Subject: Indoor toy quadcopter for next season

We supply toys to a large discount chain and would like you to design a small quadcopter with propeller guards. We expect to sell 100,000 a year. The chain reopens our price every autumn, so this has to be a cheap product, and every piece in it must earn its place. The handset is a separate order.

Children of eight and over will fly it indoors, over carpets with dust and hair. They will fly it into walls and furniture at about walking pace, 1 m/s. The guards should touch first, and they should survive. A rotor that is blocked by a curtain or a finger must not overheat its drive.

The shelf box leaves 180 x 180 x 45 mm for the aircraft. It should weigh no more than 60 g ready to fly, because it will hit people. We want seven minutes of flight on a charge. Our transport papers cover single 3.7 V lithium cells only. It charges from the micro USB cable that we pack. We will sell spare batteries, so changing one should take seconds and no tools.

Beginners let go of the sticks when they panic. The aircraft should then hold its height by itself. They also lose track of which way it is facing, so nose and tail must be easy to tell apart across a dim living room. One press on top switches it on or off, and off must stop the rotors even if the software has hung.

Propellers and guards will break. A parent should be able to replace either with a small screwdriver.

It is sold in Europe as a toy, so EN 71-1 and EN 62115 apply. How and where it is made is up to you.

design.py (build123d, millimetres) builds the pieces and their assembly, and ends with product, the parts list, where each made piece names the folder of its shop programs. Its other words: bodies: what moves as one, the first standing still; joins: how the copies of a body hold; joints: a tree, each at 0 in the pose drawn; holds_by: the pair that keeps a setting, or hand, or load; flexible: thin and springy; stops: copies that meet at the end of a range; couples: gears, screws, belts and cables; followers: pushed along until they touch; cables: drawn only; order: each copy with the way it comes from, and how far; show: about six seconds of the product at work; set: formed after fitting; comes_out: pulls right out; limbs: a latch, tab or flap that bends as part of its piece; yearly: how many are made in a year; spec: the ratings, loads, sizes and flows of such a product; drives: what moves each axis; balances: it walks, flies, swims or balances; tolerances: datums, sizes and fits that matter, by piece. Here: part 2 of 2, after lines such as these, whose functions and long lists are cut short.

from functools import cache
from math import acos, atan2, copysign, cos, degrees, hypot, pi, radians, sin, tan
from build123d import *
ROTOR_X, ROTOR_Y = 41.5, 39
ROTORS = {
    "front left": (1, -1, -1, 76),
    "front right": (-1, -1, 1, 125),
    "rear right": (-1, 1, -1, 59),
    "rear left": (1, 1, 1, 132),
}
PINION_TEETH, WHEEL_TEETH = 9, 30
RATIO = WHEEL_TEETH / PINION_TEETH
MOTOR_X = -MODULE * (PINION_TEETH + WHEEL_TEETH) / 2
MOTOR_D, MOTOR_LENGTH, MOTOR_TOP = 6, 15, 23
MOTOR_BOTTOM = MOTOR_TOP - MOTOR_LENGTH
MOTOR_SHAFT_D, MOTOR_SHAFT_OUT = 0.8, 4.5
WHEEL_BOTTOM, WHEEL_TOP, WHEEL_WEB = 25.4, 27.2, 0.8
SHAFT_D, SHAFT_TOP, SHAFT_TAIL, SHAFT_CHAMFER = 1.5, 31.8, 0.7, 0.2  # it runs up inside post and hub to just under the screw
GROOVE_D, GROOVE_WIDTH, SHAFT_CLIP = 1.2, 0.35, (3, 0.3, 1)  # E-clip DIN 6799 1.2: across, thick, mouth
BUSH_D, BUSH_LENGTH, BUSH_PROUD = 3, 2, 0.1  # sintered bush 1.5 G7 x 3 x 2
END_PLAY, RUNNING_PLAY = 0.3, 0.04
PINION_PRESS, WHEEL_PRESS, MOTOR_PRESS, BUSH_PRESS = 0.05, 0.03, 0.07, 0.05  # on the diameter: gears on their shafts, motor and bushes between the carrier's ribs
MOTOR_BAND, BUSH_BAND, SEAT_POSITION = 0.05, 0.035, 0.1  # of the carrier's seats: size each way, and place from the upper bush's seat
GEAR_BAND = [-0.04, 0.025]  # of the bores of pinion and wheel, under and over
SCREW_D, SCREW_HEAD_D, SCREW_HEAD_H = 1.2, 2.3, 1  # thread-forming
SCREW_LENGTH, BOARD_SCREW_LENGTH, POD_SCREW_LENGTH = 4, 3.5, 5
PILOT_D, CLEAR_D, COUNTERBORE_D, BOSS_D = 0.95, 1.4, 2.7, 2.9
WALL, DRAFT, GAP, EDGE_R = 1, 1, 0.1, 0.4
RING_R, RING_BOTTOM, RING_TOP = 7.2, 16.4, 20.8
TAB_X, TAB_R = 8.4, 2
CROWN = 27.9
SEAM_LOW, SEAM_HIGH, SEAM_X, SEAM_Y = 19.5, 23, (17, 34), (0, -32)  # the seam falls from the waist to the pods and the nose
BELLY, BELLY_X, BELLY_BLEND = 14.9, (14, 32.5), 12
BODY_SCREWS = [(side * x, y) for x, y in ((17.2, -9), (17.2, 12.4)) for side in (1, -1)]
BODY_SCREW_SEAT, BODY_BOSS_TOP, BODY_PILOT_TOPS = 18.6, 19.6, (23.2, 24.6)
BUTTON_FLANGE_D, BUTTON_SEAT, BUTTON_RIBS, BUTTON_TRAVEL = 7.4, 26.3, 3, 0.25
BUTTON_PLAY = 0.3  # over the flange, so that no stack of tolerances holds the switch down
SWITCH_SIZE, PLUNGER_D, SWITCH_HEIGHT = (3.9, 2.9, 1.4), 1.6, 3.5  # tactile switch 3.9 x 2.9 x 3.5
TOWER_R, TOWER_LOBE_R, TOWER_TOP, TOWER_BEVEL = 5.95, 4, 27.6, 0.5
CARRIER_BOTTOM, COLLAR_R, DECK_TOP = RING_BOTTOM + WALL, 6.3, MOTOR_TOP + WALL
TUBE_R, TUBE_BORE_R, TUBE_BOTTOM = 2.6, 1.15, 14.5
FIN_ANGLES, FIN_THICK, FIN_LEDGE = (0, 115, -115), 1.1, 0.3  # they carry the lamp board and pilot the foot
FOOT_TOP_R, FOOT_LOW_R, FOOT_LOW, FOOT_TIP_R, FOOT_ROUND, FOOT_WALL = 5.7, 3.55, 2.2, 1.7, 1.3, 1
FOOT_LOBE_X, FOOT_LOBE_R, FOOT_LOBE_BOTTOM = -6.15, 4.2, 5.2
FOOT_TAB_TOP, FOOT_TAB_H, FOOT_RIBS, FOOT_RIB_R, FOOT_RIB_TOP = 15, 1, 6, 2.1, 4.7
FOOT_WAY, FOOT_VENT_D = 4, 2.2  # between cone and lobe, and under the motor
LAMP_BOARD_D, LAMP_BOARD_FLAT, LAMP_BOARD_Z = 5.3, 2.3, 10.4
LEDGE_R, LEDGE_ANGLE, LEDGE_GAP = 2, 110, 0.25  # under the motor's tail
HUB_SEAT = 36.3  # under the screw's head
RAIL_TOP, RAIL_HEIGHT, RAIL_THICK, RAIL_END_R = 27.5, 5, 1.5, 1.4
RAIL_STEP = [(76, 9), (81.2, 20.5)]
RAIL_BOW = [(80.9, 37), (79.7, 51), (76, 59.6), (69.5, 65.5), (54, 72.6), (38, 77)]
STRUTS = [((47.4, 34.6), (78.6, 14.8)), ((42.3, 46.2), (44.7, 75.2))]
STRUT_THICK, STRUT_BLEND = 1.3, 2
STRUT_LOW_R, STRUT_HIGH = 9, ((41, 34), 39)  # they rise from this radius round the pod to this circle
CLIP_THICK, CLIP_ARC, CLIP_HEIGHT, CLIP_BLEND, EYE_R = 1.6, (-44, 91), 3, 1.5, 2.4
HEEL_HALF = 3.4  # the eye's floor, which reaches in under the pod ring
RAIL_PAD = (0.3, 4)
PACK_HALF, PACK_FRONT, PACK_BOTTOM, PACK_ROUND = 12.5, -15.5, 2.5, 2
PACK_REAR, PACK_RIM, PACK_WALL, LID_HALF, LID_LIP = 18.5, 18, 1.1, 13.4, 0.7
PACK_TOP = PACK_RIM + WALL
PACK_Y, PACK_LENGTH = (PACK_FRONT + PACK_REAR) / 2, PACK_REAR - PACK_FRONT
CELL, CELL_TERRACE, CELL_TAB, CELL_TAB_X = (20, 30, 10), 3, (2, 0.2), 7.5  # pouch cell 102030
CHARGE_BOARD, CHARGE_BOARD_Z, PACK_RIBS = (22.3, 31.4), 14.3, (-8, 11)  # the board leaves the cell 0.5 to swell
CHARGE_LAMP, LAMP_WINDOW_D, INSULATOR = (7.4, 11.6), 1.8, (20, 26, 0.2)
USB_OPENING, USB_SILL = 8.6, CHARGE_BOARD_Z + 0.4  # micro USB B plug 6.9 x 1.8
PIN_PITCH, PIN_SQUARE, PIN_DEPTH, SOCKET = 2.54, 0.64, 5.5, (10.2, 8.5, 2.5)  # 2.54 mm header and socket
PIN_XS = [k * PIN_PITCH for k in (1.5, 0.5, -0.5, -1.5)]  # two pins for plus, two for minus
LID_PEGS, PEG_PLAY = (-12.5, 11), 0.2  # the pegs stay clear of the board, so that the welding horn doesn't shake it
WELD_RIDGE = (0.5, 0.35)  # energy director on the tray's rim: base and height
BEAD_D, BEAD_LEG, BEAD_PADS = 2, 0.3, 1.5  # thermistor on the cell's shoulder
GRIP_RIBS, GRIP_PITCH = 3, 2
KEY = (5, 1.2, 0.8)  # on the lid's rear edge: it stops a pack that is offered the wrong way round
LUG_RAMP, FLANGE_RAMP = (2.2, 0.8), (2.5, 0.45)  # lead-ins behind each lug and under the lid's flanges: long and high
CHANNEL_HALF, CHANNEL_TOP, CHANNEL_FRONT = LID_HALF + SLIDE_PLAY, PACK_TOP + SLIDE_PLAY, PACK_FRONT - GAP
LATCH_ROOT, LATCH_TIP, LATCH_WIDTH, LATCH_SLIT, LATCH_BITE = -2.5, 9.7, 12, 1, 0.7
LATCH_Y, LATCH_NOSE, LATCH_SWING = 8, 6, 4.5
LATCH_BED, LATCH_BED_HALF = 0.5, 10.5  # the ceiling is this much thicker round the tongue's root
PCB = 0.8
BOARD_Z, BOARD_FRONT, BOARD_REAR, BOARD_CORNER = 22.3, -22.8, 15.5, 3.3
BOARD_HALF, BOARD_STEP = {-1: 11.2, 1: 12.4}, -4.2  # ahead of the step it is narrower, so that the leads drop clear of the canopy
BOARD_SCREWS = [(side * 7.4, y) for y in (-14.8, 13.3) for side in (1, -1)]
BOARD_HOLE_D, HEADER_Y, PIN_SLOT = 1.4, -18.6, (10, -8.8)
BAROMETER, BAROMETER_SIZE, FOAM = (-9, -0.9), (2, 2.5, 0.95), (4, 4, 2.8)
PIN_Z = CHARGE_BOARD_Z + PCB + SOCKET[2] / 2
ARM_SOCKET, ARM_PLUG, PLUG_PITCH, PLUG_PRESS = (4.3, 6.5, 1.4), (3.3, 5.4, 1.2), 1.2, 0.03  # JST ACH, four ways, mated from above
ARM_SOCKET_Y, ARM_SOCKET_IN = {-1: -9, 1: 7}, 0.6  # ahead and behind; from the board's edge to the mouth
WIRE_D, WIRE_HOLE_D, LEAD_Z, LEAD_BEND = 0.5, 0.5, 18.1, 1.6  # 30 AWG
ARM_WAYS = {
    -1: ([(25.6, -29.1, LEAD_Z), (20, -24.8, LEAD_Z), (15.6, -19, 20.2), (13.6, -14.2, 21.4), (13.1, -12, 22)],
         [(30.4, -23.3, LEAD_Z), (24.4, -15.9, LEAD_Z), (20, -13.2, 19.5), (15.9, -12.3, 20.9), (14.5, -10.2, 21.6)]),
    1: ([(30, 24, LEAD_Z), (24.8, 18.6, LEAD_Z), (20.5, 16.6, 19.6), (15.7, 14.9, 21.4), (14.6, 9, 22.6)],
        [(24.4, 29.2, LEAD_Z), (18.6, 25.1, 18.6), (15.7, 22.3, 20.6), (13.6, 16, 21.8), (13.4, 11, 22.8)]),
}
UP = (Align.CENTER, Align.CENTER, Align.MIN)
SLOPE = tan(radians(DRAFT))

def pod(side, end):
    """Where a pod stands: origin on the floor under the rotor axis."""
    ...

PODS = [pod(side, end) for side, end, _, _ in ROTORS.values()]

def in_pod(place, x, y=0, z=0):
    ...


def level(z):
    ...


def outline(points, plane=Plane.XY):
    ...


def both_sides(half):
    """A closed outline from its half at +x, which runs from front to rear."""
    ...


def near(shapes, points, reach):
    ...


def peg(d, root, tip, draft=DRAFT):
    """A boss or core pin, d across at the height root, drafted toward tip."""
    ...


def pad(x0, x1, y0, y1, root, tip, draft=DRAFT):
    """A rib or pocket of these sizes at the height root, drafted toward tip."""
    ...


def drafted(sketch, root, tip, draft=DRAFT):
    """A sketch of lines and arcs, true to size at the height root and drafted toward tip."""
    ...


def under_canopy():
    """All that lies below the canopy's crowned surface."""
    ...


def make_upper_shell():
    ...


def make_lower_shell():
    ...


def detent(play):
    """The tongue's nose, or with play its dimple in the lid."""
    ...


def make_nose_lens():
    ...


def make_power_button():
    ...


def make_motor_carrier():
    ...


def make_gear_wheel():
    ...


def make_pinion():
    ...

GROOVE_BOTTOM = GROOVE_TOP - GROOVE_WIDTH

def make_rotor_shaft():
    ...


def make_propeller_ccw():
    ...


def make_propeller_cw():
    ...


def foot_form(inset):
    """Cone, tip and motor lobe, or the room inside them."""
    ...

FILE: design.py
@cache
def make_foot():
    with BuildPart() as foot:
        add(foot_form(0))
        with BuildSketch(level(FOOT_TAB_TOP - FOOT_TAB_H)):
            with Locations((TAB_X / 2, 0)):
                SlotCenterToCenter(TAB_X, 2 * EYE_R)
            with Locations((TAB_X, 0)):
                Circle(CLEAR_D / 2, mode=Mode.SUBTRACT)
        extrude(amount=FOOT_TAB_H)
        add(foot_form(FOOT_WALL), mode=Mode.SUBTRACT)
        with PolarLocations(0, FOOT_RIBS, 180 / FOOT_RIBS):  # they spread the lamp's light
            add(pad(FOOT_RIB_R, FOOT_LOW_R - 0.35, -0.4, 0.4, FOOT_LOW + FOOT_WALL - 0.1, FOOT_RIB_TOP))
        # Ledges that keep the motor from dropping in a hard landing, and a vent under it
        with Locations(*[Location((MOTOR_X, 0, 0), side * LEDGE_ANGLE) for side in (1, -1)]):
            add(pad(LEDGE_R, FOOT_LOBE_R - FOOT_WALL / 2, -0.55, 0.55, FOOT_LOBE_BOTTOM + FOOT_WALL - GAP, MOTOR_BOTTOM - LEDGE_GAP, 0.55))
        with Locations((FOOT_LOBE_X, 0)):
            Cylinder(FOOT_VENT_D / 2, MOTOR_BOTTOM, align=UP, mode=Mode.SUBTRACT)
    return foot.part


def over_struts(lift=0):
    """All that lies above the guard's underside, which drops in a cone toward each pod."""
    low, high = RING_BOTTOM + lift, RAIL_TOP - RAIL_HEIGHT + lift
    with BuildPart() as solid:
        with Locations((0, 0, high)):
            Box(6 * ROTOR_X, 6 * ROTOR_Y, RAIL_TOP, align=UP)
        for end in (1, -1):
            for z, (x, y), r in ((low, (ROTOR_X, ROTOR_Y), STRUT_LOW_R), (high, *STRUT_HIGH)):
                with BuildSketch(level(z)):
                    with Locations((x, end * y)):
                        Circle(r)
            loft(ruled=True)
    return solid.part


def rail_face(half_thick, z):
    """The rail of one quarter, seen from above."""
    (x0, y0), (x1, y1) = RAIL_STEP
    shift = half_thick * tan(atan2(x1 - x0, y1 - y0) / 2)
    bow = Edge.make_spline([Vector(*p) for p in (RAIL_STEP[1], *RAIL_BOW)])
    sides = []
    for way in (1, -1):
        points = [bow.position_at(k / 10) + bow.tangent_at(k / 10).cross(Axis.Z.direction) * way * half_thick for k in range(1, 11)]
        sides.append([Vector(x0 + way * half_thick, 0), Vector(x0 + way * half_thick, y0 - way * shift), Vector(x1 + way * half_thick, y1 - way * shift), *points])
    edges = [Edge.make_line(sides[0][k], sides[1][k]) for k in (0, -1)]
    for p in sides:
        edges += [Edge.make_line(p[0], p[1]), Edge.make_line(p[1], p[2]), Edge.make_spline(p[2:])]
    return Face(Wire(edges)).moved(Pos(0, 0, z))


@cache
def make_guard():
    rail_bottom, centre = RAIL_TOP - RAIL_HEIGHT, Vector(ROTOR_X, ROTOR_Y)
    with BuildPart() as rail:
        loft([rail_face(RAIL_THICK / 2 + way * RAIL_HEIGHT * SLOPE / 2, z) for way, z in ((1, rail_bottom), (-1, RAIL_TOP))], ruled=True)
        fillet(near(rail.edges(), RAIL_BOW[-1:], 0.2), RAIL_END_R)
        fillet(rail.edges().group_by(Axis.Z)[-1].filter_by(lambda e: e.length > 2 * RAIL_THICK), EDGE_R)
        x = RAIL_STEP[0][0]
        add(pad(x - RAIL_THICK / 2 - RAIL_PAD[0], x, -RAIL_PAD[1] / 2, RAIL_PAD[1] / 2, rail_bottom, RAIL_TOP - EDGE_R - GAP))
    with BuildPart() as struts:
        for (start, end), along in zip(STRUTS, (Vector(*RAIL_STEP[1]) - Vector(*RAIL_STEP[0]), Vector(*RAIL_BOW[-1]) - Vector(*RAIL_BOW[-2]) + Vector(0, -0.3))):
            start, end, along = Vector(*start), Vector(*end), along.normalized()
            way = (end - start).normalized()
            side, back = way.cross(Axis.Z.direction) * (STRUT_THICK / 2 + 0.1), along.cross(Axis.Z.direction) * 0.3
            with BuildSketch(mode=Mode.PRIVATE) as plan:
                add(outline([start + side, end + side * 0.9 - way * 0.3, end - side * 0.9 - way * 0.3, start - side]))
                add(outline([end + along * 4.5 + back, end - along * 4.5 + back, end - along * 4.5 - back * 2, end + along * 4.5 - back * 2][::-1]))
                fillet([v for v in near(plan.vertices(), [end], 2)], STRUT_BLEND)
            add(drafted(plan.sketch, RING_BOTTOM, RAIL_TOP, 0.55))
        add(over_struts(), mode=Mode.INTERSECT)
        add(over_struts(CLIP_HEIGHT + 0.3), mode=Mode.SUBTRACT)
    with BuildPart() as clip:  # a collar round the pod ring, blended into both struts, with a cup round the tab's boss
        with BuildSketch(level(RING_BOTTOM)) as plan:
            with Locations(centre):
                Circle(RING_R + GAP + CLIP_THICK)
            add(outline([centre, *(centre + Vector(20, 0).rotate(Axis.Z, a) for a in (CLIP_ARC[0], 20, CLIP_ARC[1]))]), mode=Mode.INTERSECT)
            for (start, end), toward in zip(STRUTS, (1, -1)):
                start, way = Vector(*start), (Vector(*end) - Vector(*start)).normalized()
                side = Axis.Z.direction.cross(way) * toward * STRUT_THICK / 2
                add(outline([start, start + way * 4, start + way * 4 + side, start + side][::toward]))
                fillet(plan.vertices().sort_by_distance(start + way * CLIP_THICK + side)[0], CLIP_BLEND)
            with Locations(in_pod(pod(1, 1), TAB_X)):
                Circle(EYE_R)
        extrude(amount=CLIP_HEIGHT)
        add(over_struts(), mode=Mode.INTERSECT)
    with BuildPart() as eye:  # the cup's floor is closed round the screw, which clamps it between the foot's tab and the boss and ring
        with BuildSketch(level(FOOT_TAB_TOP)):
            Circle(RING_R + GAP + CLIP_THICK)
            Circle(FOOT_TOP_R + 1.5 * GAP, mode=Mode.SUBTRACT)
            Rectangle(2 * TAB_X, 2 * HEEL_HALF, align=(Align.MIN, Align.CENTER), mode=Mode.INTERSECT)
            with Locations((TAB_X, 0)):
                Circle(EYE_R)
        extrude(amount=RING_BOTTOM + 1 - FOOT_TAB_TOP)
    with BuildPart() as guard:
        add([rail.part, struts.part, clip.part, eye.part.moved(pod(1, 1))])
        with Locations(pod(1, 1)):
            add(peg(2 * (RING_R + GAP), SEAM_HIGH, RING_BOTTOM, 0.55), mode=Mode.SUBTRACT)
            add(peg(BOSS_D + 0.2, SEAM_LOW + 1, RING_BOTTOM, 0.55).moved(Pos(TAB_X, 0)), mode=Mode.SUBTRACT)
            add(peg(CLEAR_D, BELLY, RING_BOTTOM + GAP, 0).moved(Pos(TAB_X, 0)), mode=Mode.SUBTRACT)
        mirror(about=Plane.XZ)
    return guard.part


# ================================================================ battery pack
def pack_form(inset):
    with BuildPart() as form:
        add(pad(-PACK_HALF + inset, PACK_HALF - inset, PACK_FRONT + inset, PACK_REAR - inset, PACK_RIM + inset, PACK_BOTTOM + inset, 0.55))
        fillet(form.edges().filter_by(lambda e: e.center().Z < PACK_RIM - 1), PACK_ROUND - inset)
    return form.part


def pack_openings(grow=0):
    """Notches in the rim for the power socket in front and the charging socket behind."""
    with BuildPart() as steel:
        for half, y, sill in ((SOCKET[0] / 2 + 0.3, PACK_FRONT, CHARGE_BOARD_Z + PCB - GAP), (USB_OPENING / 2, PACK_REAR, USB_SILL)):
            add(pad(-half - grow, half + grow, y - 2 - 10 * grow, y + 2 + 10 * grow, PACK_RIM + 0.5, sill - grow, 3))
    return steel.part


@cache
def make_battery_tray():
    with BuildPart() as tray:
        add(pack_form(0))
        add(pack_form(PACK_WALL), mode=Mode.SUBTRACT)
        for y in PACK_RIBS:  # they centre the cell and carry the board
            for side in (1, -1):
                x0, x1 = sorted((side * (CELL[0] / 2 + 0.2), side * (PACK_HALF - 0.6)))
                add(pad(x0, x1, y - 0.55, y + 0.55, PACK_BOTTOM + PACK_WALL - 0.1, CHARGE_BOARD_Z, 0.55))
        add(pack_openings(), mode=Mode.SUBTRACT)
        for k in range(GRIP_RIBS):  # thumb ribs
            y = PACK_REAR - 4 - k * GRIP_PITCH
            add(pad(-5, 5, y - 0.7, y + 0.7, PACK_BOTTOM + 0.1, PACK_BOTTOM - 0.3, 30))
    return tray.part


def moulded_battery_tray():
    """The tray before welding: the ridge on its rim melts, and spreads to a film that brings the rim to its height."""
    base, height = WELD_RIDGE
    land = PACK_RIM - base * height / 2 / PACK_WALL

    def rim(inset, z):
        with BuildSketch(level(z)) as line:
            with Locations((0, PACK_Y)):
                RectangleRounded(2 * (PACK_HALF - inset), PACK_LENGTH - 2 * inset, PACK_ROUND - inset)
        return line.sketch

    with BuildPart() as ridge:
        for way, mode in ((-1, Mode.ADD), (1, Mode.SUBTRACT)):
            loft([rim((PACK_WALL + way * base) / 2, land), rim((PACK_WALL + way * 0.04) / 2, land + height)], ruled=True, mode=mode)
        add(pack_openings(), mode=Mode.SUBTRACT)
    with BuildPart() as tray:
        add(make_battery_tray())
        split(bisect_by=level(land), keep=Keep.BOTTOM)
        add(ridge.part)
    return tray.part


@cache
def make_battery_lid():
    inner = PACK_HALF - PACK_WALL - GAP
    with BuildPart() as lid:
        with BuildSketch(level(PACK_RIM)) as plan:
            with Locations((0, PACK_Y)):
                Rectangle(2 * LID_HALF, PACK_LENGTH)
            chamfer(plan.vertices().group_by(Axis.Y)[0], 1)
            fillet(plan.vertices().group_by(Axis.Y)[-1], 1)
        extrude(amount=WALL)
        chamfer(lid.edges().group_by(Axis.Y)[0].sort_by(Axis.Z)[-1], 0.5)
        for side in (1, -1):  # lips that locate it, and pegs that hold the board down
            x0, x1 = sorted((side * inner, side * (inner - WALL - 0.15)))
            add(pad(x0, x1, PACK_FRONT + 2.6, PACK_REAR - 2.6, PACK_RIM + 0.1, PACK_RIM - LID_LIP))
            for y in LID_PEGS:
                add(pad(x0, x1, y - 1, y + 1, PACK_RIM + 0.1, CHARGE_BOARD_Z + PCB + PEG_PLAY))
            ramp = [(PACK_FRONT, PACK_RIM), (PACK_FRONT + FLANGE_RAMP[0], PACK_RIM), (PACK_FRONT, PACK_RIM + FLANGE_RAMP[1])]
            extrude(outline(ramp, Plane.YZ.offset(side * PACK_HALF)), 2 * WALL, dir=(side, 0, 0), mode=Mode.SUBTRACT)
            x0, x1 = sorted((side * 6, side * 9.5))
            for y in (PACK_FRONT + PACK_WALL + GAP, PACK_REAR - 2 * PACK_WALL - GAP):
                add(pad(x0, x1, y, y + PACK_WALL, PACK_RIM + 0.1, PACK_RIM - LID_LIP, 3))
        add(pad(-KEY[0] / 2, KEY[0] / 2, PACK_REAR - KEY[1], PACK_REAR, PACK_TOP, PACK_TOP + KEY[2]))
        add(pad(-LATCH_NOSE / 2 - 1.4, LATCH_NOSE / 2 + 1.4, LATCH_Y - 1.6, LATCH_Y + 2.1, PACK_RIM + 0.1, PACK_RIM - LATCH_BITE, 30))  # under the dimple
        add(detent(0.03), mode=Mode.SUBTRACT)
        with Locations((CHARGE_LAMP[0], PACK_Y + CHARGE_LAMP[1])):  # window of the charging lamp
            add(peg(LAMP_WINDOW_D, PACK_TOP + 0.1, PACK_RIM - 0.1, 2), mode=Mode.SUBTRACT)
    return lid.part


@cache
def make_cell_insulator():
    with BuildPart() as sheet:
        Box(*INSULATOR, align=UP)
    return sheet.part


@cache
def make_cell():
    with BuildPart() as cell:
        with Locations((0, CELL_TERRACE / 2, 0)):
            Box(CELL[0], CELL[1] - CELL_TERRACE, CELL[2], align=UP)
        fillet(cell.edges().filter_by(Axis.Y), 1.5)
        with Locations((0, 0, CELL[2] / 2)):
            Box(CELL[0] - 1, CELL[1], 0.6)
        with Locations(*[(x, y, CELL[2] / 2) for x, y in CELL_SLOTS]):
            Box(*CELL_TAB, CHARGE_BOARD_Z + PCB + 0.3 - PACK_BOTTOM - PACK_WALL - CELL[2] / 2, align=UP)
    return cell.part


# ================================================================ boards
def arm_socket(side, end):
    """The place of an arm's socket on the flight board: under the middle of its mouth, with +x outward."""
    return Location((side * (BOARD_HALF[end] - ARM_SOCKET_IN), ARM_SOCKET_Y[end], BOARD_Z + PCB), 0 if side > 0 else 180)


ARM_SOCKETS = [arm_socket(side, end) for side, end, _, _ in ROTORS.values()]
PLUG_WAYS = [k * PLUG_PITCH for k in (-1.5, -0.5, 0.5, 1.5)]  # motor minus, motor plus, lamp plus, lamp minus
BOARD_OUTLINE = both_sides([(BOARD_HALF[-1] - BOARD_CORNER, BOARD_FRONT), (BOARD_HALF[-1], BOARD_FRONT + BOARD_CORNER), (BOARD_HALF[-1], BOARD_STEP),
                            (BOARD_HALF[1], BOARD_STEP + BOARD_HALF[1] - BOARD_HALF[-1]), (BOARD_HALF[1], BOARD_REAR)])
HEADER_HOLES = [(x, HEADER_Y) for x in PIN_XS]
LAMP_HOLES = [(-1.3, side * 0.75) for side in (-1, 1)]  # plus, minus
BEAD_Y = CELL_TERRACE - CELL[1] / 2 - BEAD_D / 2
CELL_SLOTS, CELL_SLOT = [(side * CELL_TAB_X, (CELL_TERRACE - CELL[1]) / 2) for side in (1, -1)], (2.6, 0.6)


@cache
def make_flight_board():
    with BuildPart() as board:
        with BuildSketch():
            Polygon(*BOARD_OUTLINE, align=None)
            with Locations(*BOARD_SCREWS):
                Circle(BOARD_HOLE_D / 2, mode=Mode.SUBTRACT)
            with Locations(*HEADER_HOLES):
                Circle(0.5, mode=Mode.SUBTRACT)
        extrude(amount=PCB)
    return board.part


@cache
def make_charge_board():
    with BuildPart() as board:
        with BuildSketch():
            RectangleRounded(*CHARGE_BOARD, 1)
            with Locations(*CELL_SLOTS):
                SlotOverall(*CELL_SLOT, mode=Mode.SUBTRACT)
        extrude(amount=PCB)
    return board.part


@cache
def make_lamp_board():
    with BuildPart() as board:
        with BuildSketch():
            Circle(LAMP_BOARD_D / 2)
            with Locations((LAMP_BOARD_FLAT, 0)):  # it fits between the carrier's fins one way only
                Rectangle(LAMP_BOARD_D, LAMP_BOARD_D, align=(Align.MIN, Align.CENTER), mode=Mode.SUBTRACT)
            with Locations(*LAMP_HOLES):
                Circle(WIRE_HOLE_D / 2, mode=Mode.SUBTRACT)
        extrude(amount=PCB)
    return board.part


@cache
def make_barometer_pad():
    with BuildPart() as foam:
        Box(*FOAM, align=UP)
    return foam.part


# ================================================================ bought parts
@cache
def make_motor_can():
    with BuildPart() as can:
        Cylinder(MOTOR_D / 2, MOTOR_LENGTH, align=UP)
        chamfer(can.edges().filter_by(GeomType.CIRCLE), 0.25)
        with Locations((0, 0, 2)):
            Cylinder((MOTOR_SHAFT_D + RUNNING_PLAY) / 2, MOTOR_LENGTH, align=UP, mode=Mode.SUBTRACT)
    return can.part


@cache
def make_motor_shaft():
    with BuildPart() as shaft:
        with Locations((0, 0, 2)):
            Cylinder(MOTOR_SHAFT_D / 2, MOTOR_LENGTH - 2 + MOTOR_SHAFT_OUT, align=UP)
        chamfer(shaft.edges().sort_by(Axis.Z)[-1], 0.1)
    return shaft.part


@cache
def make_bush():
    with BuildPart() as bush:
        Cylinder(BUSH_D / 2, BUSH_LENGTH, align=UP)
        Hole(SHAFT_D / 2)
        chamfer(bush.edges().filter_by(GeomType.CIRCLE), 0.1)
    return bush.part


@cache
def make_shaft_clip():
    across, thick, mouth = SHAFT_CLIP
    with BuildPart() as clip:
        with BuildSketch():
            Circle(across / 2)
            Circle(GROOVE_D / 2, mode=Mode.SUBTRACT)
            Polygon(*[(-x, side * y) for side in (1, -1) for x, y in ((0, mouth / 2), (GROOVE_D / 2, mouth / 2), (across / 2, mouth))[::side]], align=None, mode=Mode.SUBTRACT)
        extrude(amount=thick)
    return clip.part


@cache
def make_thermistor():
    """A bead whose legs are bent flat on the charge board's underside; its origin is there, between them."""
    drop = CHARGE_BOARD_Z - (PACK_BOTTOM + PACK_WALL + CELL[2] / 2 + 0.3 + BEAD_D / 2)
    with BuildPart() as bead:
        with Locations((0, 0, -drop)):
            Sphere(BEAD_D / 2)
        for side in (1, -1):
            x, toe = BEAD_LEG, BEAD_PADS + 0.6
            leg = [(x, -drop), (x + BEAD_LEG, -drop), (x + BEAD_LEG, -BEAD_LEG), (toe, -BEAD_LEG), (toe, 0), (x, 0)]
            extrude(outline([(side * u, z) for u, z in leg], Plane.XZ), BEAD_LEG / 2, both=True)
    return bead.part


def plug_plan(tight=0):
    """The plug from above, behind the socket's mouth. Its shoulders key it and take a pull on the leads."""
    with BuildSketch() as plan:
        Rectangle(ARM_PLUG[0], ARM_PLUG[1] - 0.6 - tight, align=(Align.MAX, Align.CENTER))
        with Locations((-0.8, 0)):
            Rectangle(ARM_PLUG[0] - 0.8, ARM_PLUG[1] - tight, align=(Align.MAX, Align.CENTER))
    return plan.sketch.moved(Pos(0, 0, ARM_SOCKET[2] - ARM_PLUG[2]))


@cache
def make_arm_socket():
    with BuildPart() as socket:
        Box(*ARM_SOCKET, align=(Align.MAX, Align.CENTER, Align.MIN))
        extrude(plug_plan(PLUG_PRESS), ARM_PLUG[2], mode=Mode.SUBTRACT)
    return socket.part


@cache
def make_arm_plug():
    with BuildPart() as plug:
        extrude(plug_plan(), ARM_PLUG[2])
        chamfer(plug.faces().sort_by(Axis.Z)[0].edges(), 0.12)
    return plug.part


@cache
def make_screw(length):
    r, head = SCREW_D / 2, SCREW_HEAD_D / 2
    with BuildPart() as screw:
        revolve(outline([(0, -length), (0.1, -length), (r, 0.96 - length), (r, 0), (head, 0), (head, 0.58), (0.75, SCREW_HEAD_H), (0, SCREW_HEAD_H)], Plane.XZ), Axis.Z)
        with BuildSketch(level(SCREW_HEAD_H)):
            Rectangle(1.3, 0.3)
            Rectangle(0.3, 1.3)
        extrude(amount=-0.6, mode=Mode.SUBTRACT)
    return screw.part


@cache
def make_barometer():
    with BuildPart() as sensor:
        Box(*BAROMETER_SIZE, align=UP)
        with Locations((0, 0.7, BAROMETER_SIZE[2])):
            Hole(0.15, 0.2)
    return sensor.part


@cache
def make_switch_body():
    with BuildPart() as body:
        Box(*SWITCH_SIZE, align=UP)
        with Locations((0, 0, SWITCH_SIZE[2] - 0.5 - BUTTON_TRAVEL)):
            Cylinder((PLUNGER_D + GAP) / 2, SWITCH_HEIGHT, align=UP, mode=Mode.SUBTRACT)
    return body.part


@cache
def make_switch_plunger():
    with BuildPart() as plunger:
        with Locations((0, 0, SWITCH_SIZE[2] - 0.5)):
            Cylinder(PLUNGER_D / 2, SWITCH_HEIGHT - SWITCH_SIZE[2] + 0.5, align=UP)
    return plunger.part


@cache
def make_power_pins():
    """A right-angle header with two insulators, which hangs under the flight board; its origin is on the board's underside."""
    drop, reach, half = BOARD_Z - PIN_Z, PACK_FRONT + PIN_DEPTH - HEADER_Y, PIN_SQUARE / 2
    with BuildPart() as header:
        Box(len(PIN_XS) * PIN_PITCH, 2.5, 5, align=(Align.CENTER, Align.CENTER, Align.MAX))
        for x in PIN_XS:
            bent = [(-half, PCB + 0.5), (-half, -drop - half), (reach - 0.5, -drop - half), (reach, -drop - 0.1), (reach, -drop + 0.1), (reach - 0.5, half - drop), (half, half - drop), (half, PCB + 0.5)]
            extrude(outline(bent, Plane.YZ.offset(x)), half, both=True)
    return header.part


@cache
def make_power_socket():
    """Its origin is under the middle of its mouth."""
    with BuildPart() as socket:
        Box(*SOCKET, align=(Align.CENTER, Align.MIN, Align.MIN))
        with Locations(*[(x, 0, SOCKET[2] / 2) for x in PIN_XS]):
            Box(PIN_SQUARE + 0.06, PIN_DEPTH + 1, PIN_SQUARE + 0.06, align=(Align.CENTER, Align.MIN, Align.CENTER), mode=Mode.SUBTRACT)
        chamfer([e for wire in socket.faces().sort_by(Axis.Y)[0].inner_wires() for e in wire.edges()], 0.45)
        with Locations(*[(x, SOCKET[1], 0) for x in PIN_XS]):  # solder tails
            Box(0.6, 2, 0.25, align=(Align.CENTER, Align.MIN, Align.MIN))
    return socket.part


# ================================================================ assembly
def rotor_place(name):
    side, end, _, angle = ROTORS[name]
    return Location((side * ROTOR_X, end * ROTOR_Y, 0), angle)


def pinion_place(name):
    """The pinion, turned so that its teeth lie in the wheel's gaps."""
    side, end, _, angle = ROTORS[name]
    place = pod(side, end)
    return place * Location((MOTOR_X, 0, 0), 180 / PINION_TEETH - RATIO * (angle - place.orientation.Z - 180))


def foam_place():
    """The foam hangs from the canopy's underside, which presses it a fifth flat on the barometer."""
    point, normal = max(under_canopy().find_intersection_points(Axis((*BAROMETER, 0), (0, 0, 1))), key=lambda hit: hit[0].Z)
    return Plane(point - Vector(0, 0, WALL), x_dir=(normal.Z, 0, -normal.X), z_dir=normal).location * Pos(0, 0, -FOAM[2])


def rotors_of(hand):
    return [name for name, (_, _, turns, _) in ROTORS.items() if turns == hand]


def pods_of(hand):
    return [place for place, (_, _, turns, _) in zip(PODS, ROTORS.values()) if turns == hand]


def lead(side, end, k):
    """The lead in way k of an arm's plug. The motor's pair passes the can on the pod's -y side, the lamp's pair on its +y side."""
    place, socket, up = pod(side, end), arm_socket(side, end), Vector(0, 0, 1)
    flank, outer = (1 if k > 1 else -1), k in (0, 3)

    def round_can(r, angle, z):
        r += outer * (WIRE_D + 0.02)
        return in_pod(place, MOTOR_X + r * cos(radians(angle)), flank * r * sin(radians(angle)), z)

    rise = round_can(MOTOR_D / 2 + 0.8, 30, 0)
    if k > 1:
        hole = in_pod(place, *LAMP_HOLES[k - 2], LAMP_BOARD_Z + PCB)
        way = [(hole, up), (rise + up * TUBE_BOTTOM, up)]
    else:
        cap, turn = (in_pod(place, MOTOR_X + x, flank * (y + outer * (WIRE_D + 0.05)), MOTOR_BOTTOM) for x, y in ((0.4, 0.4), (0.2 + 2 * LEAD_BEND, 1.1)))
        way = [(cap, -up), ((cap + turn) / 2 - up * (LEAD_BEND - 0.08), (turn - cap).normalized()), (turn, up), (rise + up * LAMP_BOARD_Z, up)]
    way.append((rise + up * (LEAD_Z - LEAD_BEND), up))

    middle = [Vector(side * x, y, z) for x, y, z in ARM_WAYS[end][flank * side > 0]]
    mouth = in_pod(socket, 0, PLUG_WAYS[k], ARM_SOCKET[2] - ARM_PLUG[2] / 2)
    out = in_pod(socket, 1) - in_pod(socket, 0)
    ahead = [middle[1] - middle[0], *(c - a for a, c in zip(middle, [*middle[2:], mouth + out]))]
    arm = [p + up.cross(a).normalized() * (WIRE_D / 2 + 0.01) * (1 if k % 2 == 0 else -1) for p, a in zip(middle, ahead)]
    path = [rise + up * LEAD_Z, round_can(MOTOR_D / 2 + 0.4, 58, LEAD_Z), round_can(MOTOR_D / 2 + 0.28, 90, LEAD_Z), round_can(MOTOR_D / 2 + 0.7, 125, LEAD_Z), *arm, mouth + out]
    way += [(b, ((b - a).normalized() / (b - a).length + (c - b).normalized() / (c - b).length).normalized()) for a, b, c in zip(path, path[1:], path[2:])]
    way += [(mouth, -out), (mouth - out, -out)]
    return [["frame", *([round(v, 2) for v in q] for q in pair)] for pair in way]


if __name__ == "__main__":
    screw, board_screw, pod_screw = map(make_screw, (SCREW_LENGTH, BOARD_SCREW_LENGTH, POD_SCREW_LENGTH))
    from_below = Rot(180, 0, 0)
    assembly = Compound(children=[
        Location() * make_lower_shell(),  # Lower shell-1
        Location() * make_upper_shell(),  # Upper shell-1
        Location() * make_nose_lens(),  # Nose lens-1
        Location() * make_power_button(),  # Power button-1
        *[Rot(0, 0, turn) * make_guard() for turn in (0, 180)],  # Guard
        *[place * make_foot() for place in PODS[:2]],  # Front foot
        *[place * make_foot() for place in PODS[2:]],  # Rear foot

        *[place * Pos(0, 0, LAMP_BOARD_Z) * make_lamp_board() for place in PODS],  # Lamp board
        *[place * make_motor_carrier() for place in PODS],  # Motor carrier
        *[place * Pos(0, 0, TUBE_BOTTOM - BUSH_PROUD) * make_bush() for place in PODS],  # Bush
        *[place * Pos(0, 0, DECK_TOP + BUSH_PROUD - BUSH_LENGTH) * make_bush() for place in PODS],  # Bush
        *[place * Pos(MOTOR_X, 0, MOTOR_BOTTOM) * make_motor_can() for place in pods_of(1)],  # Motor can CW
        *[place * Pos(MOTOR_X, 0, MOTOR_BOTTOM) * make_motor_shaft() for place in pods_of(1)],  # Motor shaft CW
        *[place * Pos(MOTOR_X, 0, MOTOR_BOTTOM) * make_motor_can() for place in pods_of(-1)],  # Motor can CCW
        *[place * Pos(MOTOR_X, 0, MOTOR_BOTTOM) * make_motor_shaft() for place in pods_of(-1)],  # Motor shaft CCW
        *[pinion_place(name) * make_pinion() for name in ROTORS],  # Pinion
        *[rotor_place(name) * make_gear_wheel() for name in ROTORS],  # Gear wheel
        *[rotor_place(name) * make_rotor_shaft() for name in ROTORS],  # Rotor shaft
        *[place * Location((0, 0, GROOVE_BOTTOM), FIN_ANGLES[2] / 2) * make_shaft_clip() for place in PODS],  # Shaft clip
        *[rotor_place(name) * make_propeller_cw() for name in rotors_of(-1)],  # Propeller CW
        *[rotor_place(name) * make_propeller_ccw() for name in rotors_of(1)],  # Propeller CCW
        *[rotor_place(name) * Pos(0, 0, HUB_SEAT) * screw for name in ROTORS],  # Propeller screw
        *[place * Pos(TAB_X, 0, FOOT_TAB_TOP - FOOT_TAB_H) * from_below * pod_screw for place in PODS],  # Pod screw
        *[Pos(x, y, BODY_SCREW_SEAT) * from_below * screw for x, y in BODY_SCREWS],  # Body screw
        Pos(0, 0, BOARD_Z) * make_flight_board(),  # Flight board-1
        *[Pos(x, y, BOARD_Z + PCB) * board_screw for x, y in BOARD_SCREWS],  # Board screw
        *[place * make_arm_socket() for place in ARM_SOCKETS],  # Arm socket
        *[place * make_arm_plug() for place in ARM_SOCKETS],  # Arm plug
        Pos(*BAROMETER, BOARD_Z + PCB) * make_barometer(),  # Barometer-1
        foam_place() * make_barometer_pad(),  # Barometer pad-1
        Pos(0, 0, BOARD_Z + PCB) * make_switch_body(),  # Switch body-1
        Pos(0, 0, BOARD_Z + PCB) * make_switch_plunger(),  # Switch plunger-1
        Pos(0, HEADER_Y, BOARD_Z) * make_power_pins(),  # Power pins-1
        Location() * make_battery_tray(),  # Battery tray-1
        Location() * make_battery_lid(),  # Battery lid-1
        Pos(0, PACK_Y, PACK_BOTTOM + PACK_WALL) * make_cell(),  # Cell-1
        Pos(0, PACK_Y + CELL_TERRACE / 2, CHARGE_BOARD_Z - INSULATOR[2]) * make_cell_insulator(),  # Cell insulator-1
        Pos(0, PACK_Y, CHARGE_BOARD_Z) * make_charge_board(),  # Charge board-1
        Pos(0, PACK_Y + BEAD_Y, CHARGE_BOARD_Z) * make_thermistor(),  # Thermistor-1
        Pos(0, PACK_FRONT, CHARGE_BOARD_Z + PCB) * make_power_socket(),  # Power socket-1
    ])

BLACK = "#28282c plastic"
# The one gear mesh turns the sense round: a clockwise rotor has an anticlockwise motor.
MOTOR = {sense: f"coreless brushed motor 6 x 15, 3.7 V, 65000 rpm, 3 A stalled, {words}, 30 AWG"
         for sense, words in (("CW", "clockwise, red and blue leads"), ("CCW", "anticlockwise, white and black leads"))}
SWITCH = "tactile switch 3.9 x 2.9 x 3.5, 1.6 N"
SCREW = f"TAPPING {SCREW_D}x{SCREW_LENGTH}"

NUMBERS = dict(zip(ROTORS, range(1, 5)))
PROPELLERS = {name: f"Propeller {'CCW' if hand > 0 else 'CW'}-{rotors_of(hand).index(name) + 1}" for name, (_, _, hand, _) in ROTORS.items()}
CANS, MOTOR_SHAFTS = ({name: f"Motor {part} {'CW' if hand > 0 else 'CCW'}-{rotors_of(hand).index(name) + 1}" for name, (_, _, hand, _) in ROTORS.items()} for part in ("can", "shaft"))
FEET = ["Front foot-1", "Front foot-2", "Rear foot-1", "Rear foot-2"]
ABOVE, BELOW, BEHIND = [0, 0, 1], [0, 0, -1], [0, 1, 0]
LEAD_COLOURS = {1: ["blue", "red", "yellow", "green"], -1: ["black", "white", "yellow", "green"]}  # by the rotor's hand and the plug's ways


def four(name):
    return [f"{name}-{n}" for n in NUMBERS.values()]


def put(copies, way=None, travel=0):
    return {"put": copies if isinstance(copies, list) else [copies], **({"from": way, "travel": travel} if way else {})}


def spin(turns):
    """Angles of the four rotors, each in its own sense, after so many turns."""
    return {f"{name} rotor": 360 * hand * count for (name, (_, _, hand, _)), count in zip(ROTORS.items(), turns)}


product = {
    "name": "Toy quadcopter with propeller guards",
    "yearly": 100000,
    "pieces": {
        "Lower shell": {"folder": "lower_shell", "material": "ABS", "finish": BLACK},
        "Upper shell": {"folder": "upper_shell", "material": "ABS", "finish": BLACK},
        "Nose lens": {"folder": "nose_lens", "material": "PC", "finish": "#f2dc00 translucent plastic"},
        "Power button": {"folder": "power_button", "material": "ABS", "finish": BLACK},
        "Guard": {"folder": "guard", "material": "PP", "finish": BLACK},
        "Front foot": {"folder": "foot", "material": "PC", "finish": "#ffd800 clear plastic"},
        "Rear foot": {"folder": "foot", "material": "PC", "finish": "#f01414 clear plastic"},
        "Lamp board": {"folder": "lamp_board", "material": "FR4"},
        "Motor carrier": {"folder": "motor_carrier", "material": "PA6-GF30", "finish": BLACK},  # it bears the motor's heat and the bushes' oil
        "Pinion": {"folder": "pinion", "material": "PA6", "finish": "#d9d2b0 plastic"},
        "Gear wheel": {"folder": "gear_wheel", "material": "acetal (POM)", "finish": "white plastic"},
        "Rotor shaft": {"folder": "rotor_shaft", "material": "stainless steel 304", "finish": "stainless steel"},
        "Propeller CW": {"folder": "propeller_cw", "material": "PP", "finish": "#38383d plastic"},
        "Propeller CCW": {"folder": "propeller_ccw", "material": "PP", "finish": "#38383d plastic"},
        "Flight board": {"folder": "flight_board", "material": "FR4"},
        "Barometer pad": {"folder": "barometer_pad", "material": "foam", "finish": "black foam"},
        "Battery tray": {"folder": "battery_tray", "material": "ABS", "finish": BLACK, "set": True},
        "Battery lid": {"folder": "battery_lid", "material": "ABS", "finish": BLACK},
        "Cell insulator": {"folder": "cell_insulator", "material": "PET", "finish": "#d89a20 plastic"},
        "Charge board": {"folder": "charge_board", "material": "FR4"},
        "Bush": {"bought": "oil-filled sintered bronze bush 1.5 x 3 x 2", "material": "sintered bronze", "finish": "bronze", "grams": 0.07},
        "Shaft clip": {"bought": "E-clip DIN 6799 1.2", "material": "spring steel", "finish": "blackened steel", "grams": 0.01, "flexible": True},
        **{f"Motor can {sense}": {"bought": name, "material": "steel", "finish": "blackened steel", "grams": 1.8} for sense, name in MOTOR.items()},
        **{f"Motor shaft {sense}": {"bought": name, "material": "steel", "finish": "steel", "grams": 0.07} for sense, name in MOTOR.items()},
        "Arm socket": {"bought": "socket JST ACH BM04B, 4 ways, 1.2 mm, 2 A", "material": "PA6", "finish": "white plastic", "grams": 0.04},
        "Arm plug": {"bought": "keyed crimp plug JST ACHR-04V, 4 ways, 1.2 mm, 2 A", "material": "PA6", "finish": "white plastic", "grams": 0.04},
        "Thermistor": {"bought": "NTC bead thermistor 10k, B 3950, 2 mm", "material": "PA6", "finish": "black plastic", "grams": 0.02},
        "Cell": {"bought": "lithium polymer battery 102030, 3.7 V 0.43 Ah (1.59 Wh), 25 C", "material": "aluminium", "finish": "aluminium", "grams": 10.7},
        "Barometer": {"bought": "air pressure sensor BMP280, 2 x 2.5 x 0.95", "material": "steel", "finish": "nickel", "grams": 0.01},
        "Switch body": {"bought": SWITCH, "material": "PA6", "finish": "steel", "grams": 0.04},
        "Switch plunger": {"bought": SWITCH, "material": "PA6", "finish": "black plastic", "grams": 0.01},
        "Power pins": {"bought": "elevated right-angle pin header plug 1 x 4, 2.54 mm, 3 A a pin", "material": "brass", "finish": "brass", "grams": 0.4},
        "Power socket": {"bought": "horizontal surface-mount socket 1 x 4, 2.54 mm, 3 A a pin", "material": "PA6", "finish": "black plastic", "grams": 0.35},
        "Propeller screw": {"bought": SCREW},
        "Pod screw": {"bought": f"TAPPING {SCREW_D}x{POD_SCREW_LENGTH}"},
        "Body screw": {"bought": SCREW},
        "Board screw": {"bought": f"TAPPING {SCREW_D}x{BOARD_SCREW_LENGTH}"},
    },
    "bodies": {
        "frame": ["Lower shell-1"],
        **{f"{name} rotor": [f"Gear wheel-{n}", f"Rotor shaft-{n}", f"Shaft clip-{n}", PROPELLERS[name], f"Propeller screw-{n}"] for name, n in NUMBERS.items()},
        **{f"{name} motor": [MOTOR_SHAFTS[name], f"Pinion-{n}"] for name, n in NUMBERS.items()},
        "button": ["Power button-1"],
        "switch": ["Switch plunger-1"],
        "battery": ["Battery tray-1", "Battery lid-1", "Cell-1", "Cell insulator-1", "Charge board-1", "Power socket-1", "Thermistor-1"],
    },
    "joins": [
        *([f"Bush-{n + k}", f"Motor carrier-{n}", "press"] for n in NUMBERS.values() for k in (0, 4)),
        # Each bush also lies between its shoulder and the clip or the wheel, and each motor over its foot's ledges.
        *([CANS[name], f"Motor carrier-{n}", "press"] for name, n in NUMBERS.items()),
        # The wheel sits on a knurl; the nylon pinion's smooth seat holds about three times the stall torque once it has crept.
        *([f"Pinion-{n}", MOTOR_SHAFTS[name], "press"] for name, n in NUMBERS.items()),
        *([a, b, join] for *pair, join in (("Gear wheel", "Rotor shaft", "press"), ("Shaft clip", "Rotor shaft", "snap"), ("Lamp board", "Motor carrier", "glue"), ("Arm plug", "Arm socket", "press"))
          for a, b in zip(*map(four, pair))),
        *([socket, "Flight board-1", "solder"] for socket in four("Arm socket")),
        ["Nose lens-1", "Upper shell-1", "glue"],  # a drop on each pin, since a press would craze it
        ["Barometer-1", "Flight board-1", "solder"],
        ["Barometer pad-1", "Upper shell-1", "glue"],  # its self-adhesive face, away from the sensor's port
        ["Switch body-1", "Flight board-1", "solder"],
        ["Power pins-1", "Flight board-1", "solder"],
        ["Power socket-1", "Charge board-1", "solder"],
        ["Cell-1", "Charge board-1", "solder"],
        ["Thermistor-1", "Charge board-1", "solder"],
        ["Thermistor-1", "Cell-1", "glue"],  # a drop of heat-conducting silicone
        ["Cell insulator-1", "Charge board-1", "glue"],  # self-adhesive film
        ["Cell-1", "Battery tray-1", "glue"],  # double-sided tape
        ["Battery lid-1", "Battery tray-1", "weld"],  # by ultrasound, on the ridge of the tray's rim
    ],
    "joints": [
        *({"name": f"{name} rotor", "type": "hinge", "on": "frame", "moves": f"{name} rotor", "at": in_pod(place, 0, 0, WHEEL_TOP), "axis": ABOVE} for name, place in zip(ROTORS, PODS)),
        *({"name": f"{name} motor", "type": "hinge", "on": "frame", "moves": f"{name} motor", "at": in_pod(place, MOTOR_X, 0, MOTOR_TOP), "axis": ABOVE} for name, place in zip(ROTORS, PODS)),
        {"name": "button", "type": "slide", "on": "frame", "moves": "button", "at": [0, 0, CROWN], "axis": BELOW, "range": [-BUTTON_PLAY, BUTTON_TRAVEL], "holds_by": ["Power button-1", "Switch plunger-1"]},
        {"name": "switch", "type": "slide", "on": "frame", "moves": "switch", "at": [0, 0, BOARD_Z + PCB + SWITCH_HEIGHT], "axis": BELOW, "range": [0, BUTTON_TRAVEL]},
        {"name": "battery", "type": "slide", "on": "frame", "moves": "battery", "at": [0, PACK_Y, PACK_RIM], "axis": BEHIND, "range": [0, PACK_LENGTH + 6], "comes_out": True,
         "holds_by": ["detent", "Battery lid-1"]},
    ],
    "limbs": [{"name": "detent", "of": "Lower shell-1", "at": [0, LATCH_ROOT, CHANNEL_TOP + WALL / 2], "axis": [1, 0, 0], "range": [0, LATCH_SWING],
               "box": [[-LATCH_WIDTH / 2 - 0.3, LATCH_ROOT, PACK_TOP - 1], [LATCH_WIDTH / 2 + 0.3, LATCH_TIP + 0.3, CHANNEL_TOP + WALL + LATCH_BED + 0.2]]}],
    "followers": [
        {"joint": "detent", "between": ["detent", "Battery lid-1"], "toward": -1},
        {"joint": "switch", "between": ["Switch plunger-1", "Power button-1"], "toward": -1},
    ],
    "stops": [
        {"joint": "button", "at": -BUTTON_PLAY, "between": ["Power button-1", "Upper shell-1"]},
        {"joint": "switch", "at": BUTTON_TRAVEL, "between": ["Switch plunger-1", "Switch body-1"]},
        {"joint": "battery", "at": 0, "between": ["Battery lid-1", "Lower shell-1"]},
    ],
    "couples": [{"follows": f"{name} motor", "drive": f"{name} rotor", "ratio": -RATIO, "between": [f"Pinion-{n}", f"Gear wheel-{n}"]} for name, n in NUMBERS.items()],
    # The motor gives 0.53 mN m an ampere. A hover takes 1.08 mN m at the rotor, 11200 rpm and 0.78 A; full throttle gives 17 to 19 g
    # of thrust at up to 13000 rpm and 1 A; stalled, the rotor gets 4.6 mN m.
    "drives": [{"joint": f"{name} rotor", "by": [CANS[name], MOTOR_SHAFTS[name]], "rated": 0.00108, "peak": 0.0046, "speed": 78000, "brake": False} for name, n in NUMBERS.items()],
    "balances": True,
    # Rails
    #   VBAT, 3.7 V: cell tabs - 6 A fuse and protection on the charge board - socket - pins (6 A a pole) - flight board; 2.7 A hovering, 4 A at full throttle.
    #   +3V0, 3.0 V, 300 mA: regulator U5 from VBAT, for the controller U1, radio U2, inertial sensor U3 and barometer U4. The on/off latch U6 switches it.
    #   VBUS, 5 V, 0.3 A: micro USB socket to the charger in the pack, which the thermistor on the cell stops at 45 C.
    # Loads and inputs
    #   Motors 1 to 4: low-side MOSFETs Q1 to Q4 with flyback diodes; ways 1 and 2 of their arm's plug (2 A), 30 AWG, 0.78 to 1 A each.
    #     Each has a shunt of 30 milliohms that the controller reads. It holds each motor to 1.5 A, and takes 0.2 s at that limit as a blocked rotor,
    #     which stops all four: the motor then warms by under 1 K. The 3 A of a stall flow for a few milliseconds only, or for up to 0.2 s if the firmware hangs.
    #   Foot lamps: MOSFET Q5; ways 3 and 4 of their arm's plug, 5 mA each. The nose lamp, both sensors and the switch sit on the flight board.
    #   Stop: the button toggles U6, which takes the controller's supply away; pull-downs then turn all four gates off, whatever the firmware does.
    #     The watchdog timer U7 releases U6 in the same way when the controller's main loop hasn't answered for 0.2 s.
    #     Switched off, the aircraft draws 7 uA. A radio command or a lost link stops the motors too. There are no brakes or encoders.
    #   The firmware, which also steadies the flight, is no part of this design
    "cables": [{"d": WIRE_D, "finish": f"{LEAD_COLOURS[hand][k]} plastic", "through": lead(side, end, k)} for side, end, hand, _ in ROTORS.values() for k in range(4)],
    "order": [
        put("Lower shell-1"),
        # Motor and lamp board come wired to their plug. The wheel drops into mesh under its own weight, after all pressing is done.
        *(step for (name, n), place in zip(NUMBERS.items(), PODS) for step in (
            {"group": f"{name} motor", "steps": [put([CANS[name], MOTOR_SHAFTS[name]]), put(f"Pinion-{n}", ABOVE, 6)]},
            {"group": f"{name} wheel", "steps": [put(f"Gear wheel-{n}"), put(f"Rotor shaft-{n}", BELOW, 10)]},
            {"group": f"{name} drive", "steps": [
                put(f"Motor carrier-{n}"), put(f"Bush-{n}", BELOW, 8), put(f"Bush-{n + 4}", ABOVE, 8), put(f"@{name} motor", BELOW, 20), put(f"@{name} wheel", ABOVE, 16),
                put(f"Shaft clip-{n}", in_pod(place * Rot(0, 0, FIN_ANGLES[2] / 2), 1) - in_pod(place, 0), 9), put(f"Lamp board-{n}", BELOW, 5)]},
            put(f"@{name} drive", ABOVE, 20))),
        # Switch, barometer and sockets are reflowed with the board's other parts.
        {"group": "flight board", "steps": [put("Flight board-1"), put(["Switch body-1", "Switch plunger-1"], ABOVE, 5), put(["Barometer-1", *four("Arm socket")], ABOVE, 5), put("Power pins-1", BELOW, 5)]},
        put("@flight board", ABOVE, 15),
        put(four("Board screw"), ABOVE, 8),
        put(four("Arm plug"), ABOVE, 5),  # once the leads lie in their combs
        put("Power button-1", ABOVE, 5),
        {"group": "canopy", "steps": [put("Upper shell-1"), put("Nose lens-1", BELOW, 10), put("Barometer pad-1", BELOW, 14)]},
        put("@canopy", ABOVE, 22),
        put(four("Body screw"), BELOW, 12),
        put(["Guard-1", "Guard-2"], BELOW, 22),
        put(FEET, BELOW, 14),
        put(four("Pod screw"), BELOW, 20),
        put(list(PROPELLERS.values()), ABOVE, 10),
        put(four("Propeller screw"), ABOVE, 8),
        {"group": "cell", "steps": [put("Charge board-1"), put("Power socket-1", ABOVE, 5), put(["Cell insulator-1", "Thermistor-1"], BELOW, 5), put("Cell-1", BELOW, 5)]},
        {"group": "pack", "steps": [put("Battery tray-1"), put("@cell", ABOVE, 15), put("Battery lid-1", ABOVE, 6)]},
        put("@pack", BEHIND, PACK_LENGTH + 12),
    ],
    "show": [
        {"move": {"button": BUTTON_TRAVEL}, "seconds": 0.3},
        {"move": {"button": 0}, "seconds": 0.3},
        {"light": True, "seconds": 0.4},
        {"move": spin((1, 1, 1, 1)), "seconds": 1, "steady": True},  # run up
        {"move": spin((5, 5, 5, 5)), "seconds": 1.6, "steady": True},  # climb
        {"move": spin((7, 7, 9, 9)), "seconds": 1.2, "steady": True},  # the rear pair runs faster: forward
        {"move": spin((11, 9, 13, 11)), "seconds": 1.2, "steady": True},  # one diagonal runs faster: yaw
    ],
    # The seats' core pins interlock, and are cut steel-safe and trimmed after the first shots. With the shaft's tilt and play the gears' centres
    # then lie 5.78 to 5.97 apart: backlash 0.04 and tip clearance 0.06 at the least, contact ratio 1.05 or more. The gears' core pins are trimmed likewise.
    "tolerances": {"Motor carrier": {"datums": [[TOWER_R, 0, CARRIER_BOTTOM], [0, 0, DECK_TOP - 1]], "features": [
        {"at": [0, 0, DECK_TOP - 1], "d": BUSH_D - BUSH_PRESS, "size": [-BUSH_BAND, BUSH_BAND]},
        {"at": [0, 0, TUBE_BOTTOM + 1], "d": BUSH_D - BUSH_PRESS, "size": [-BUSH_BAND, BUSH_BAND], "position": SEAT_POSITION},
        {"at": [MOTOR_X, 0, MOTOR_TOP - 1], "d": MOTOR_D - MOTOR_PRESS, "size": [-MOTOR_BAND, MOTOR_BAND], "position": SEAT_POSITION}]},
        "Rotor shaft": {"features": [{"at": [0, 0, WHEEL_TOP + 1], "d": SHAFT_D, "size": "h9"}]},  # the wheel's seat stays as drawn wire
        "Pinion": {"features": [{"at": [0, 0, WHEEL_BOTTOM], "d": MOTOR_SHAFT_D - PINION_PRESS, "size": GEAR_BAND}]},
        "Gear wheel": {"features": [{"at": [0, 0, WHEEL_TOP], "d": SHAFT_D - WHEEL_PRESS, "size": GEAR_BAND}]}},
    # The power and the rotors' speed are those of a hover.
    "spec": {"size": [160, 160, 45], "grams": 54, "volts": 3.7, "watts": 9.9, "run_hours": 7 / 60, "use": "toy", "rpm": 11200},
}
